**Kick-off: combined turning, facing and boring tool holder**

Workshops with lathes of 330 to 457 mm swing and a CXA quick change tool post need one holder per tool. They want one type that takes both turning tools and boring bars, keeps its height setting, and goes back on the post in seconds. We plan 4,000 a year.

**Tools.** Square shanks of 12.7 to 19.05 mm; round bars of 10 to 19.05 mm, without sleeves.

**Post, fixed.** The male dovetail has 60° flanks, is 55.5 mm wide to the sharp corners at 14 mm from the seating face, and has its tips rounded to a radius of 1 mm or more. Its wedge puts about 10,000 N on each flank. The post's top is flat and open.

**Height.** At least 25 mm of adjustment, settable by hand to 0.05 mm. After removal and refitting, the cutting edge must return within 0.03 mm in height. Vibration must not shift the setting.

**Loads.** 3,000 N downward and 1,200 N towards the post, together, at a cutting edge 30 mm beyond the end of the holder. The holder must not slip, and its main structure must take no permanent set.

**Handling.** Operators lift holders with one hand all day: 1.25 kg at most, without the tool.

**Environment.** Coolant, hot chips and oily hands. Wiping with way oil is acceptable care.

**Cost.** €30 at most to make, assembled. Quantities do not justify much special tooling, so say where you spend it.

Processes and suppliers are open.

---

**1. What the cut asks for**

The edge is 30 mm beyond the end of the holder, so the cut tips the shank about the slot's end with 3,000 × 30 = 90 N·m and swings it sideways with 1,200 × 30 = 36 N·m. On a 108 mm holder the edge is 84 mm from the post's centreline, so the post sees 3,000 × 84 = 252 N·m. Clamping will load the body harder than cutting does.

**2. One open slot for square and round tools**

A bored holder with sleeves grips bars well but takes no square shank, and the brief rules out sleeves. I choose a slot open at the front, 20.2 mm high and 16 mm deep, with a shallow V-groove in its floor. A 19.05 mm shank has 1.15 mm of spare height and stands 3.05 mm out of the front.

The groove is 8 mm wide with 22.5° slopes, so it is 1.66 mm deep. Its centre is 8 mm from the back wall:

- Bars up to 16 mm rest on both slopes, which align them.
- A 19.05 mm bar meets the wall first. It rests on the groove's front edge and the wall, still two lines.
- A 12.7 mm square shank bridges the groove, with 0.7 mm of floor under its front edge.

Centring the groove under a 19.05 mm bar would move it 1.5 mm forward. At the same width, the 12.7 mm shank would then drop into it. I favour the square shank. Edge contact under the largest bars stays open: its pressure must be worked out, and the groove reshaped if the edge would dent.

**3. Four screws from above**

A clamp strip would spread the load, but it is another piece to make and to lose. Four M10 × 30 dog point screws press directly on the tool, in line with the groove, at 25 and 45 mm each side of the middle. The middle stays free for height setting.

- Force: I assume 15 N·m on the key, so 15 / (0.2 × 0.010) = 7,500 N a screw.
- Pressure under the 6.7 mm point: 7,500 / 35.3 = 213 MPa.
- Tipping: two screws at one end resist 7,500 × (9 + 29) = 285 N·m, against 90.
- Swinging, with friction of 0.15 on the floor: all four resist 1,125 × (9 + 29 + 79 + 99) = 243 N·m, against 36. Two resist 43, which leaves little margin, so heavy cuts should use all four.

The upper lip is 16 mm thick. Over a 19.05 mm shank, the screw's point and the hole's chamfer leave 9.7 mm of thread engaged. A 14 mm lip would leave 7.7 mm, under the 8 mm I want for a thread that is worked daily.

**4. A thin wall between slot and dovetail**

The slot and the dovetail approach each other from opposite faces. A body 34.5 mm thick leaves 4.3 mm between them, and 4.0 mm at the dovetail's roots. A 10 mm wall would add 5.7 × 108 × 54 mm³ of steel, or 0.26 kg, and take the holder to 1.36 kg. The mass limit decides against it. It also limits length: each millimetre costs 12 g, so a 130 mm body would also reach about 1.36 kg.

The thick blocks beside the dovetail carry most of the load. The section behind the slot has about 1,300 mm² and 42,000 mm⁴, with its centroid 16.3 mm behind the screws. With 33,000 N between the lips (clamping plus cutting), the slot wall sees 33,000/1,300 + 33,000 × 16.3 × 8.3/42,000 = about 130 MPa.

The slot's lower corner has only a 0.4 mm radius, so that a shank with edges broken 0.4 mm can lie right in it. I estimate a peak of 700 MPa there. Mild steel would yield. 42CrMo4, quenched and tempered to 35 to 45 HRC, yields at 950 MPa or more.

**5. A dovetail that seats on ground faces only**

The flanks and the two lands beside them locate the holder. The floor is cut 0.2 mm clear, so it needs no grinding. The wedge's 10,000 N a flank puts 5,000 N on each land. With friction of 0.15 these hold 2 × (10,000 + 5,000) × 0.15 = 4,500 N, against 3,000 N of cutting force.

Each root is a drilled 3.5 mm hole that reaches 0.3 mm behind flank and floor. It gives a round corner for quenching and room for the grinding wheel to run out. A plain dovetail cutter then does the rest, which saves a special radiused one.

**6. Height set by a nut that lands on the post**

Shims would need a stack for every tool. A threaded stud on the holder, with a nut resting on the post's top, carries the setting with it.

- **Thread:** M12 × 1.25. A 0.05 mm step is 3.8 mm of travel at the rim of a 30 mm nut; the coarse 1.75 pitch would give 2.7 mm.
- **Position:** 11.5 mm from the front face. The nut's flat underside then overlaps the post by 5.4 mm. In line with the clamp screws, at 8 mm, it would overlap by only 1.9 mm.
- **Length:** a 60 mm stud stands 45.5 mm above the body. Less the 6 mm knurled nut, the 10 mm jam nut, the flat washer and the end chamfer, 28 mm of travel remains. A 50 mm stud would leave 18.
- **Root:** the stud's half dog seats on the flat floor of a hole 14.5 mm deep, leaving the lip closed by 1.5 mm.
- **Lock:** a jam nut tightened on the knurled nut. A three-wave washer between them adds drag during setting, then flattens.

**7. Making it at 4,000 a year**

- **Body:** milled from flat bar. A bar of 57.15 × 41.275 mm gives a blank of about 2.0 kg for a 0.96 kg body. A forging could save about 1 kg of steel each at most, and the slot, dovetail and holes would still be cut, so I spend nothing on dies. The master post is the only special tooling named so far; fixtures must still be planned. Slot, groove and dovetail run right through, so cutters enter from the side. The roots are drilled from both ends before the dovetail is cut, and threads are tapped before hardening. After blackening, only flanks and lands are ground, with 0.2 mm left on for it.
- **Knurled nut:** turned from free-cutting steel bar, with seat and thread cut in one chucking.
- **Bought:** four ISO 4028 M10 × 30 screws and one M12 × 1.25 × 60 half dog set screw, all 45H; a 12.5 × 17.5 × 0.2 mm wave washer; a DIN 934 M12 × 1.25 nut.

**8. Putting it together**

1. Clean the threads and oil the body, but keep the stud's hole dry.
2. Run in the four clamp screws from above.
3. Drive the stud to the floor of its hole with high-strength threadlocker, at 10 N·m.
4. Spin on the knurled nut, drop on the wave washer, then add the jam nut, left loose.
5. Try the holder on a master post.

**9. Check against the brief**

| Target | Verdict |
|---|---|
| Square shanks 12.7 to 19.05 mm | Sizes fit the 20.2 mm slot; bearing under a 12.7 mm shank not yet shown |
| Round bars 10 to 19.05 mm, no sleeves | Sizes fit; above 16 mm on the groove's front side and the wall, edge pressure still open |
| CXA dovetail | Drawn at 60° and 55.5 mm, but a 1 mm tip radius clears the drilled roots by only 0.04 mm: settle their size and tolerance before release; fit to be tested on a master post |
| 25 mm of height | Met; 28 mm |
| Setting to 0.05 mm | To be tested; 3.8 mm at the rim |
| Return within 0.03 mm | To be tested |
| Setting holds under vibration | To be tested |
| Back on the post in seconds | To be timed |
| No slip | To be tested; 4,500 N against 3,000 N on the post, before the 252 N·m rocking moment, whose load on flanks and lands must be worked out first |
| No permanent set | To be tested; estimated peak 700 MPa against 950, to be recalculated with the wedge's load and the rocking moment |
| 1.25 kg | Met; 1.1 kg |
| Oily, wet use | To be tested; the black finish needs oil, and the ground faces are bare |
| €30 | Not costed, and needs quotes before release; bar stock, drilled roots, standard fasteners and limited grinding serve it |

Weak spots still open:

- The 4 mm wall and the sharp slot corner. About 0.15 kg of the mass limit is left to thicken the wall if the stress sum or tests demand it.
- The narrow front bearing under a 12.7 mm shank, 0.3 mm once its edges are broken 0.4 mm. If the pressure proves too high, the groove must be narrower.
- A shank with dead-sharp edges can sit up to 0.4 mm off the back wall; the instructions must ask for broken edges.
- Over a 19.05 mm shank the clamp screws stand 12.9 mm above the body, which crowds fingers and spanner when the nuts are low. M10 × 25 screws would take 5 mm off.
- The wave washer takes some set when first flattened, so later it gives less drag; if too little is left, a springier one is needed.

design.py (build123d, millimetres) builds the pieces and their assembly, and ends with product, the parts list, where each made piece names the folder of its shop programs. Its other words: bodies: what moves as one, the first standing still; joins: how the copies of a body hold; joints: a tree, each at 0 in the pose drawn; flexible: thin and springy; stops: copies that meet at the end of a range; order: each copy with the way it comes from, and how far; show: about six seconds of the product at work; stands: false if it is held, hung or bolted down; mounted: what a wall, door or bench holds; bends: pressed aside as the other moves; part_of: the larger machine; carries: the load of its use; yearly: how many are made in a year; spec: the ratings, loads, sizes and flows of such a product.

FILE: design.py
"""Quick change boring, turning and facing holder, size CXA."""
from math import cos, pi, radians, sin, tan

from build123d import *


# Body: x along the tool, y from the front face back to the lands, z up
LENGTH, THICKNESS, HEIGHT = 108, 34.5, 54
EDGE = 0.6
UPPER_LIP, SLOT_HEIGHT, SLOT_DEPTH = 16, 20.2, 16  # takes 3/4 in shanks
ROOF_RADIUS, SEAT_RADIUS = 0.8, 0.4  # the lower corner clears a shank's broken edge
SLOT_TOP = HEIGHT - UPPER_LIP
SLOT_FLOOR = SLOT_TOP - SLOT_HEIGHT
TOOL_Y = SLOT_DEPTH / 2  # the groove and the clamp screws lie in one plane
# A 1/2 in shank bridges the groove; bars to 16 lie on both flanks, a 3/4 in bar on its front edge and the back wall
GROOVE_WIDTH, GROOVE_SLOPE = 8, 22.5
GROOVE_DEPTH = GROOVE_WIDTH / 2 * tan(radians(GROOVE_SLOPE))

# Dovetail for a CXA tool post; its flanks and the lands beside it are ground bright after blackening
DOVETAIL_WIDTH, DOVETAIL_DEPTH, DOVETAIL_ANGLE = 55.5, 14, 60
DOVETAIL_Y = THICKNESS - DOVETAIL_DEPTH
FLOOR_CLEARANCE = 0.2  # the floor is milled clear of the post and left unground
DOVETAIL_FLOOR = DOVETAIL_Y - FLOOR_CLEARANCE
MOUTH, LIP_CHAMFER = 43, 1
FLANK = radians(DOVETAIL_ANGLE)
FLANK_TOP = DOVETAIL_Y + (DOVETAIL_WIDTH - MOUTH) / 2 * tan(FLANK)
# Each root is round for the quench and lies behind the flank, so that the wheel runs out in it
ROOT_D, UNDERCUT = 3.5, 0.3  # drilled, for want of a radiused dovetail cutter
ROOT_OFF = ROOT_D / 2 - UNDERCUT  # its centre from floor and flank
ROOT_Y = DOVETAIL_FLOOR + ROOT_OFF
ROOT_X = DOVETAIL_WIDTH / 2 - (ROOT_Y - DOVETAIL_Y) / tan(FLANK) - ROOT_OFF / sin(FLANK)
FLANK_END_X, FLANK_END_Y = ROOT_X + ROOT_OFF * sin(FLANK), ROOT_Y + ROOT_OFF * cos(FLANK)
ROOTS = [(-ROOT_X, ROOT_Y), (ROOT_X, ROOT_Y)]

# The body from above: front corner, rear corner, lip, flank, root
HALF_PLAN = [(LENGTH / 2 - EDGE, 0), (LENGTH / 2, EDGE),
             (LENGTH / 2, THICKNESS - EDGE), (LENGTH / 2 - EDGE, THICKNESS),
             (MOUTH / 2 + LIP_CHAMFER, THICKNESS), (MOUTH / 2, THICKNESS - LIP_CHAMFER),
             (MOUTH / 2, FLANK_TOP), (FLANK_END_X, FLANK_END_Y), (ROOT_X, DOVETAIL_FLOOR)]
PLAN = HALF_PLAN + [(-x, y) for x, y in reversed(HALF_PLAN)]

# Clamp screws, ISO 4028 M10 x 30
SCREW_D, SCREW_PITCH, SCREW_LENGTH = 10, 1.5, 30
SCREW_KEY, SCREW_SOCKET = 5, 6  # socket depth
DOG_D, DOG_LENGTH = 6.7, 5.3
SCREW_POINT = DOG_LENGTH + (SCREW_D - DOG_D) / 2
SCREW_INNER, SCREW_OUTER = 25, 45
SCREW_XS = (-SCREW_OUTER, -SCREW_INNER, SCREW_INNER, SCREW_OUTER)
THREAD_CHAMFER, HOLE_CHAMFER, KEY_PLAY = 1, 0.5, 0.05

# Height stud, a set screw with ISO fine thread M12 x 1.25
STUD_D, STUD_PITCH, STUD_LENGTH, STUD_Y = 12, 1.25, 60, 11.5
STUD_KEY, STUD_SOCKET = 6, 8  # socket depth
STUD_DOG_D, STUD_DOG_LENGTH = 8.5, 3  # passes the tap's run-out and seats on the hole's floor
STUD_POINT = STUD_DOG_LENGTH + (STUD_D - STUD_DOG_D) / 2
STUD_CORE, STUD_BURIED = 10.8, 14.5  # flat-bottomed, so that the upper lip stays closed
FULL_THREAD, TAP_LEAD = 10, 2 * STUD_PITCH
STUD_TAPPED = FULL_THREAD + TAP_LEAD
STUD_TOP = HEIGHT - STUD_BURIED + STUD_LENGTH

# On the stud: the knurled nut, which overhangs the dovetail to rest on the post, its washer and its jam nut
KNURLED_D, KNURLED_HEIGHT, KNURLED_CHAMFER = 30, 6, 0.6
KNURLED_MOUTH = 0.2
KNURL_TEETH, KNURL_ROWS, KNURL_DEPTH = 94, 5, 0.25  # diamond knurl of 1 mm pitch
WASHER_BORE, WASHER_D, WASHER_STRIP, WASHER_HEIGHT, WAVES = 12.5, 17.5, 0.2, 2.3, 3
JAM_FLATS, JAM_HEIGHT = 19, 10

# Where the screws and nuts are set
SCREW_TIP_Z, KNURLED_Z, JAM_Z = 23.3, 71.5, 83.8
WASHER_Z = KNURLED_Z + KNURLED_HEIGHT
JAM_TURN, WASHER_TURN = 36, -5


def make_body():
    with BuildPart() as body:
        with BuildSketch():
            Polygon(*PLAN, align=None)
            with Locations(*ROOTS):
                Circle(ROOT_D / 2, mode=Mode.SUBTRACT)
        extrude(amount=HEIGHT)
        levels = body.edges().group_by(Axis.Z)
        chamfer(levels[0] + levels[-1], EDGE)
        # Tool slot, and the V-groove for boring bars
        with BuildSketch(Plane.YZ) as slot:
            with Locations((0, SLOT_FLOOR)):
                Rectangle(SLOT_DEPTH, SLOT_HEIGHT, align=Align.MIN)
            seat, roof = slot.vertices().group_by(Axis.X)[-1].sort_by(Axis.Y)
            fillet(seat, SEAT_RADIUS)
            fillet(slot.vertices().sort_by_distance(roof)[0], ROOF_RADIUS)
            Polygon((TOOL_Y - GROOVE_WIDTH / 2, SLOT_FLOOR), (TOOL_Y, SLOT_FLOOR - GROOVE_DEPTH),
                    (TOOL_Y + GROOVE_WIDTH / 2, SLOT_FLOOR), align=None)
        extrude(amount=LENGTH / 2, both=True, mode=Mode.SUBTRACT)
        # Tapped holes: four through the upper lip, one blind for the stud
        with Locations(*[(x, TOOL_Y, HEIGHT) for x in SCREW_XS]):
            CounterSinkHole(SCREW_D / 2, SCREW_D / 2 + HOLE_CHAMFER, UPPER_LIP, 90)
        with Locations((0, STUD_Y, HEIGHT)):
            CounterSinkHole(STUD_D / 2, STUD_D / 2 + HOLE_CHAMFER, STUD_TAPPED, 90)
            Hole(STUD_CORE / 2, STUD_BURIED)
    return body.part


def socket_screw(d, length, dog_d, dog_length, point, key, socket):
    """A headless screw that stands on its dog point, with a hexagon socket on top."""
    with BuildPart() as screw:
        with BuildSketch(Plane.XZ):
            Polygon((0, 0), (dog_d / 2, 0), (dog_d / 2, dog_length), (d / 2, point),
                    (d / 2, length - THREAD_CHAMFER), (d / 2 - THREAD_CHAMFER, length), (0, length), align=None)
        revolve(axis=Axis.Z)
        with BuildSketch(Plane.XY.offset(length)):
            RegularPolygon((key + KEY_PLAY) / 2, 6, major_radius=False)
        extrude(amount=-socket, mode=Mode.SUBTRACT)
    return screw.part


def make_clamp_screw():
    return socket_screw(SCREW_D, SCREW_LENGTH, DOG_D, DOG_LENGTH, SCREW_POINT, SCREW_KEY, SCREW_SOCKET)


def make_height_stud():
    return socket_screw(STUD_D, STUD_LENGTH, STUD_DOG_D, STUD_DOG_LENGTH, STUD_POINT, STUD_KEY, STUD_SOCKET)


def make_knurled_nut():
    root = KNURLED_D / 2 - KNURL_DEPTH
    row_step = (KNURLED_HEIGHT - 2 * KNURLED_CHAMFER) / (KNURL_ROWS + 1)
    half_pitch = pi * root / KNURL_TEETH
    with BuildPart() as diamond:
        for radius, size in ((root - 0.02, 0.95), (KNURLED_D / 2, 0.3)):  # foot and tip
            with BuildSketch(Plane.YZ.offset(radius)):
                w, h = size * half_pitch, size * row_step
                Polygon((w, 0), (0, h), (-w, 0), (0, -h), align=None)
        loft()
    with BuildPart() as nut:
        with BuildSketch():
            Circle(root)
        extrude(amount=KNURLED_HEIGHT)
        chamfer(nut.edges().filter_by(GeomType.CIRCLE), KNURLED_CHAMFER - KNURL_DEPTH)
        with Locations(*nut.faces().filter_by(Axis.Z)):
            CounterSinkHole(STUD_D / 2, STUD_D / 2 + KNURLED_MOUTH, counter_sink_angle=90)
        for row in range(1, KNURL_ROWS + 1):
            with Locations((0, 0, KNURLED_CHAMFER + row * row_step)):
                with PolarLocations(0, KNURL_TEETH, start_angle=row * 180 / KNURL_TEETH):
                    add(diamond.part)
    return nut.part


def make_wave_washer():
    def rim(d):
        rise = (WASHER_HEIGHT - WASHER_STRIP) / 2
        turns = [radians(a) for a in range(0, 360, 10)]
        return Edge.make_spline([Vector(d / 2 * cos(a), d / 2 * sin(a), rise * (1 + cos(WAVES * a)))
                                 for a in turns], periodic=True)

    with BuildPart() as washer:
        extrude(Face.make_surface_from_curves(rim(WASHER_BORE), rim(WASHER_D)), WASHER_STRIP, dir=(0, 0, 1))
    return washer.part


def make_jam_nut():
    with BuildPart() as nut:
        with BuildSketch():
            RegularPolygon(JAM_FLATS / 2, 6, major_radius=False)
        extrude(amount=JAM_HEIGHT)
        # 30 degree chamfers on the corners
        with BuildSketch(Plane.XZ):
            Polygon((0, 0), (JAM_FLATS / 2, 0), ((JAM_FLATS + JAM_HEIGHT / tan(radians(30))) / 2, JAM_HEIGHT / 2),
                    (JAM_FLATS / 2, JAM_HEIGHT), (0, JAM_HEIGHT), align=None)
        revolve(axis=Axis.Z, mode=Mode.INTERSECT)
        Hole(STUD_D / 2)
    return nut.part


if __name__ == "__main__":
    clamp_screw = make_clamp_screw()
    assembly = Compound(children=[
        Location() * make_body(),  # Body-1
        *[Location((x, TOOL_Y, SCREW_TIP_Z)) * clamp_screw for x in SCREW_XS],  # Clamp screw
        Location((0, STUD_Y, HEIGHT - STUD_BURIED)) * make_height_stud(),  # Height stud-1
        Location((0, STUD_Y, KNURLED_Z)) * make_knurled_nut(),  # Knurled nut-1
        Location((0, STUD_Y, WASHER_Z), WASHER_TURN) * make_wave_washer(),  # Wave washer-1
        Location((0, STUD_Y, JAM_Z), JAM_TURN) * make_jam_nut(),  # Jam nut-1
    ])


def thread(male, d, pitch, z0, z1, x=0, y=0):
    return {"male": male, "d": d, "pitch": pitch, "from": [x, y, z0], "to": [x, y, z1]}


def turn(rise, pitch):
    """Degrees that raise a right-hand screw or nut by so many mm."""
    return rise / pitch * 360


def screw_joint(name, x, y, pitch, low, high, **more):
    return {"name": name, "type": "screw", "on": "holder", "moves": name, "at": [x, y, HEIGHT], "axis": UP,
            "pitch": pitch, "range": [low, high], **more}


UP, DOWN = [0, 0, 1], [0, 0, -1]
CLAMPS = {f"clamp {n}": f"Clamp screw-{n}" for n in range(1, len(SCREW_XS) + 1)}
CLAMP_DOWN = turn(SLOT_FLOOR - GROOVE_DEPTH * (1 - DOG_D / GROOVE_WIDTH) - SCREW_TIP_Z, SCREW_PITCH)  # dog in the groove
CLAMP_OUT = turn(HEIGHT - SCREW_TIP_Z, SCREW_PITCH)
NUT_DOWN = turn(HEIGHT - KNURLED_Z, STUD_PITCH)
JAM_LOCK = turn(WASHER_Z + WASHER_STRIP - JAM_Z, STUD_PITCH)  # nut on nut through the flat washer, which takes some set
JAM_FLUSH = turn(STUD_TOP - JAM_HEIGHT - JAM_Z, STUD_PITCH)
JAM_TOUCH = turn(WASHER_Z + WASHER_HEIGHT - JAM_Z, STUD_PITCH)
NUT_OFF = turn(STUD_TOP + STUD_PITCH - KNURLED_Z, STUD_PITCH)
JAM_OFF = NUT_OFF + JAM_TOUCH  # off the stud, and out of the knurled nut's way
SHANK, HEIGHT_SET = 12.7, turn(-15, STUD_PITCH)
CUTTING_FORCE, FEED_FORCE, CLAMP_FORCE, FLANK_FORCE = 3000, 1200, 7500, 10000
OVERHANG, LARGEST_SHANK = 30, 19.05
TOOL_TIP = [-LENGTH / 2 - OVERHANG, TOOL_Y, SLOT_FLOOR + LARGEST_SHANK]

product = {
    "name": "Quick change boring and turning holder, CXA",
    "yearly": 4000,
    "part_of": "lathe with a CXA quick change tool post",
    "pieces": {
        "Body": {"folder": "body", "material": "alloy steel 42CrMo4",
                 "finish": "blackened steel",  # the lands and the flanks are bright
                 "threads": [*[thread(False, SCREW_D, SCREW_PITCH, SLOT_TOP, HEIGHT, x, TOOL_Y) for x in SCREW_XS],
                             thread(False, STUD_D, STUD_PITCH, HEIGHT - FULL_THREAD, HEIGHT, 0, STUD_Y)]},
        "Clamp screw": {"bought": "dog point socket set screw ISO 4028 M10x30 45H", "material": "alloy steel 42CrMo4",
                        "finish": "blackened steel", "grams": 13,
                        "threads": [thread(True, SCREW_D, SCREW_PITCH, SCREW_POINT, SCREW_LENGTH)]},
        "Height stud": {"bought": "half dog point socket set screw M12x1.25x60 45H", "material": "alloy steel 42CrMo4",
                        "finish": "blackened steel", "grams": 43,
                        "threads": [thread(True, STUD_D, STUD_PITCH, STUD_POINT, STUD_LENGTH)]},
        "Knurled nut": {"folder": "knurled_nut", "material": "free-cutting steel 11SMnPb30", "finish": "blackened steel",
                        "threads": [thread(False, STUD_D, STUD_PITCH, 0, KNURLED_HEIGHT)]},
        "Wave washer": {"bought": "wave spring washer 12.5 x 17.5 x 0.2, three waves", "material": "spring steel",
                        "finish": "blackened steel", "grams": 0.2, "flexible": True},
        "Jam nut": {"bought": "hexagon nut DIN 934 M12x1.25", "material": "cold-heading steel C10C",
                    "finish": "zinc steel", "grams": 16, "threads": [thread(False, STUD_D, STUD_PITCH, 0, JAM_HEIGHT)]},
    },
    "bodies": {"holder": ["Body-1", "Height stud-1"], "height nut": ["Knurled nut-1", "Wave washer-1"],
               "jam nut": ["Jam nut-1"], **{name: [copy] for name, copy in CLAMPS.items()}},
    "joins": [["Height stud-1", "Body-1", "glue"],  # high-strength threadlocker
              ["Wave washer-1", "Knurled nut-1", "rests"]],  # loose on the stud, but moved with the nut
    "joints": [
        screw_joint("height nut", 0, STUD_Y, STUD_PITCH, NUT_DOWN, NUT_OFF,
                    after={"jam nut": JAM_OFF}, comes_out=True, holds_by=["Jam nut-1", "Wave washer-1"]),
        screw_joint("jam nut", 0, STUD_Y, STUD_PITCH, NUT_DOWN + JAM_LOCK, JAM_OFF,
                    after={"height nut": NUT_DOWN}, comes_out=True),
        *[screw_joint(name, x, TOOL_Y, SCREW_PITCH, CLAMP_DOWN, CLAMP_OUT, comes_out=True)
          for name, x in zip(CLAMPS, SCREW_XS)],
    ],
    "stops": [{"joint": "height nut", "at": NUT_DOWN, "between": ["Knurled nut-1", "Body-1"]},
              *[{"joint": name, "at": CLAMP_DOWN, "between": [copy, "Body-1"]} for name, copy in CLAMPS.items()]],
    "bends": [["Wave washer-1", "Jam nut-1"]],
    "order": [
        {"put": ["Body-1"]},
        {"put": list(CLAMPS.values()), "from": UP, "travel": 35},
        {"put": ["Height stud-1"], "from": UP, "travel": 20},
        {"put": ["Knurled nut-1"], "from": UP, "travel": 35},
        {"put": ["Wave washer-1"], "from": UP, "travel": 30},
        {"put": ["Jam nut-1"], "from": UP, "travel": 25},
    ],
    "show": [
        {"move": dict.fromkeys(CLAMPS, CLAMP_DOWN + turn(SLOT_HEIGHT, SCREW_PITCH)), "seconds": 1.2},
        {"move": dict.fromkeys(CLAMPS, CLAMP_DOWN + turn(SHANK, SCREW_PITCH)), "seconds": 0.8},
        {"move": {"jam nut": JAM_FLUSH, "height nut": JAM_FLUSH - JAM_TOUCH}, "seconds": 1},
        {"move": {"height nut": HEIGHT_SET}, "seconds": 1.7},
        {"move": {"jam nut": HEIGHT_SET + JAM_LOCK}, "seconds": 1.8},
    ],
    "stands": False,  # in use it hangs on the post
    "mounted": ["Body-1"],  # the post holds only its flanks and lands
    "carries": [{"on": ["Body-1"], "newtons": CUTTING_FORCE}],
    "spec": {
        "size": [LENGTH, THICKNESS - STUD_Y + KNURLED_D / 2, STUD_TOP],
        "grams": 1100,
        "mates": [["Body-1", "CXA holder"]],
        "loads": [{"on": "Body-1", "newtons": CUTTING_FORCE, "way": DOWN, "at": TOOL_TIP},
                  {"on": "Body-1", "newtons": FEED_FORCE, "way": [0, 1, 0], "at": TOOL_TIP},
                  # Each screw pushes the upper lip up and, through the shank, the lower lip down
                  *[{"on": on, "newtons": CLAMP_FORCE, "way": way, "at": [x, TOOL_Y, z]}
                    for screw, x in zip(CLAMPS.values(), SCREW_XS)
                    for on, way, z in ((screw, UP, SCREW_TIP_Z), ("Body-1", DOWN, SLOT_FLOOR - GROOVE_DEPTH))],
                  # The post's wedge spreads the flanks, and its face bears on the lands
                  *[{"on": "Body-1", "newtons": FLANK_FORCE, "way": [side * sin(FLANK), cos(FLANK), 0],
                     "at": [side * MOUTH / 2, FLANK_TOP, HEIGHT / 2]} for side in (-1, 1)],
                  *[{"on": "Body-1", "newtons": FLANK_FORCE * cos(FLANK), "way": [0, -1, 0],
                     "at": [side * (MOUTH + LENGTH) / 4, THICKNESS, HEIGHT / 2]} for side in (-1, 1)]],
    },
}
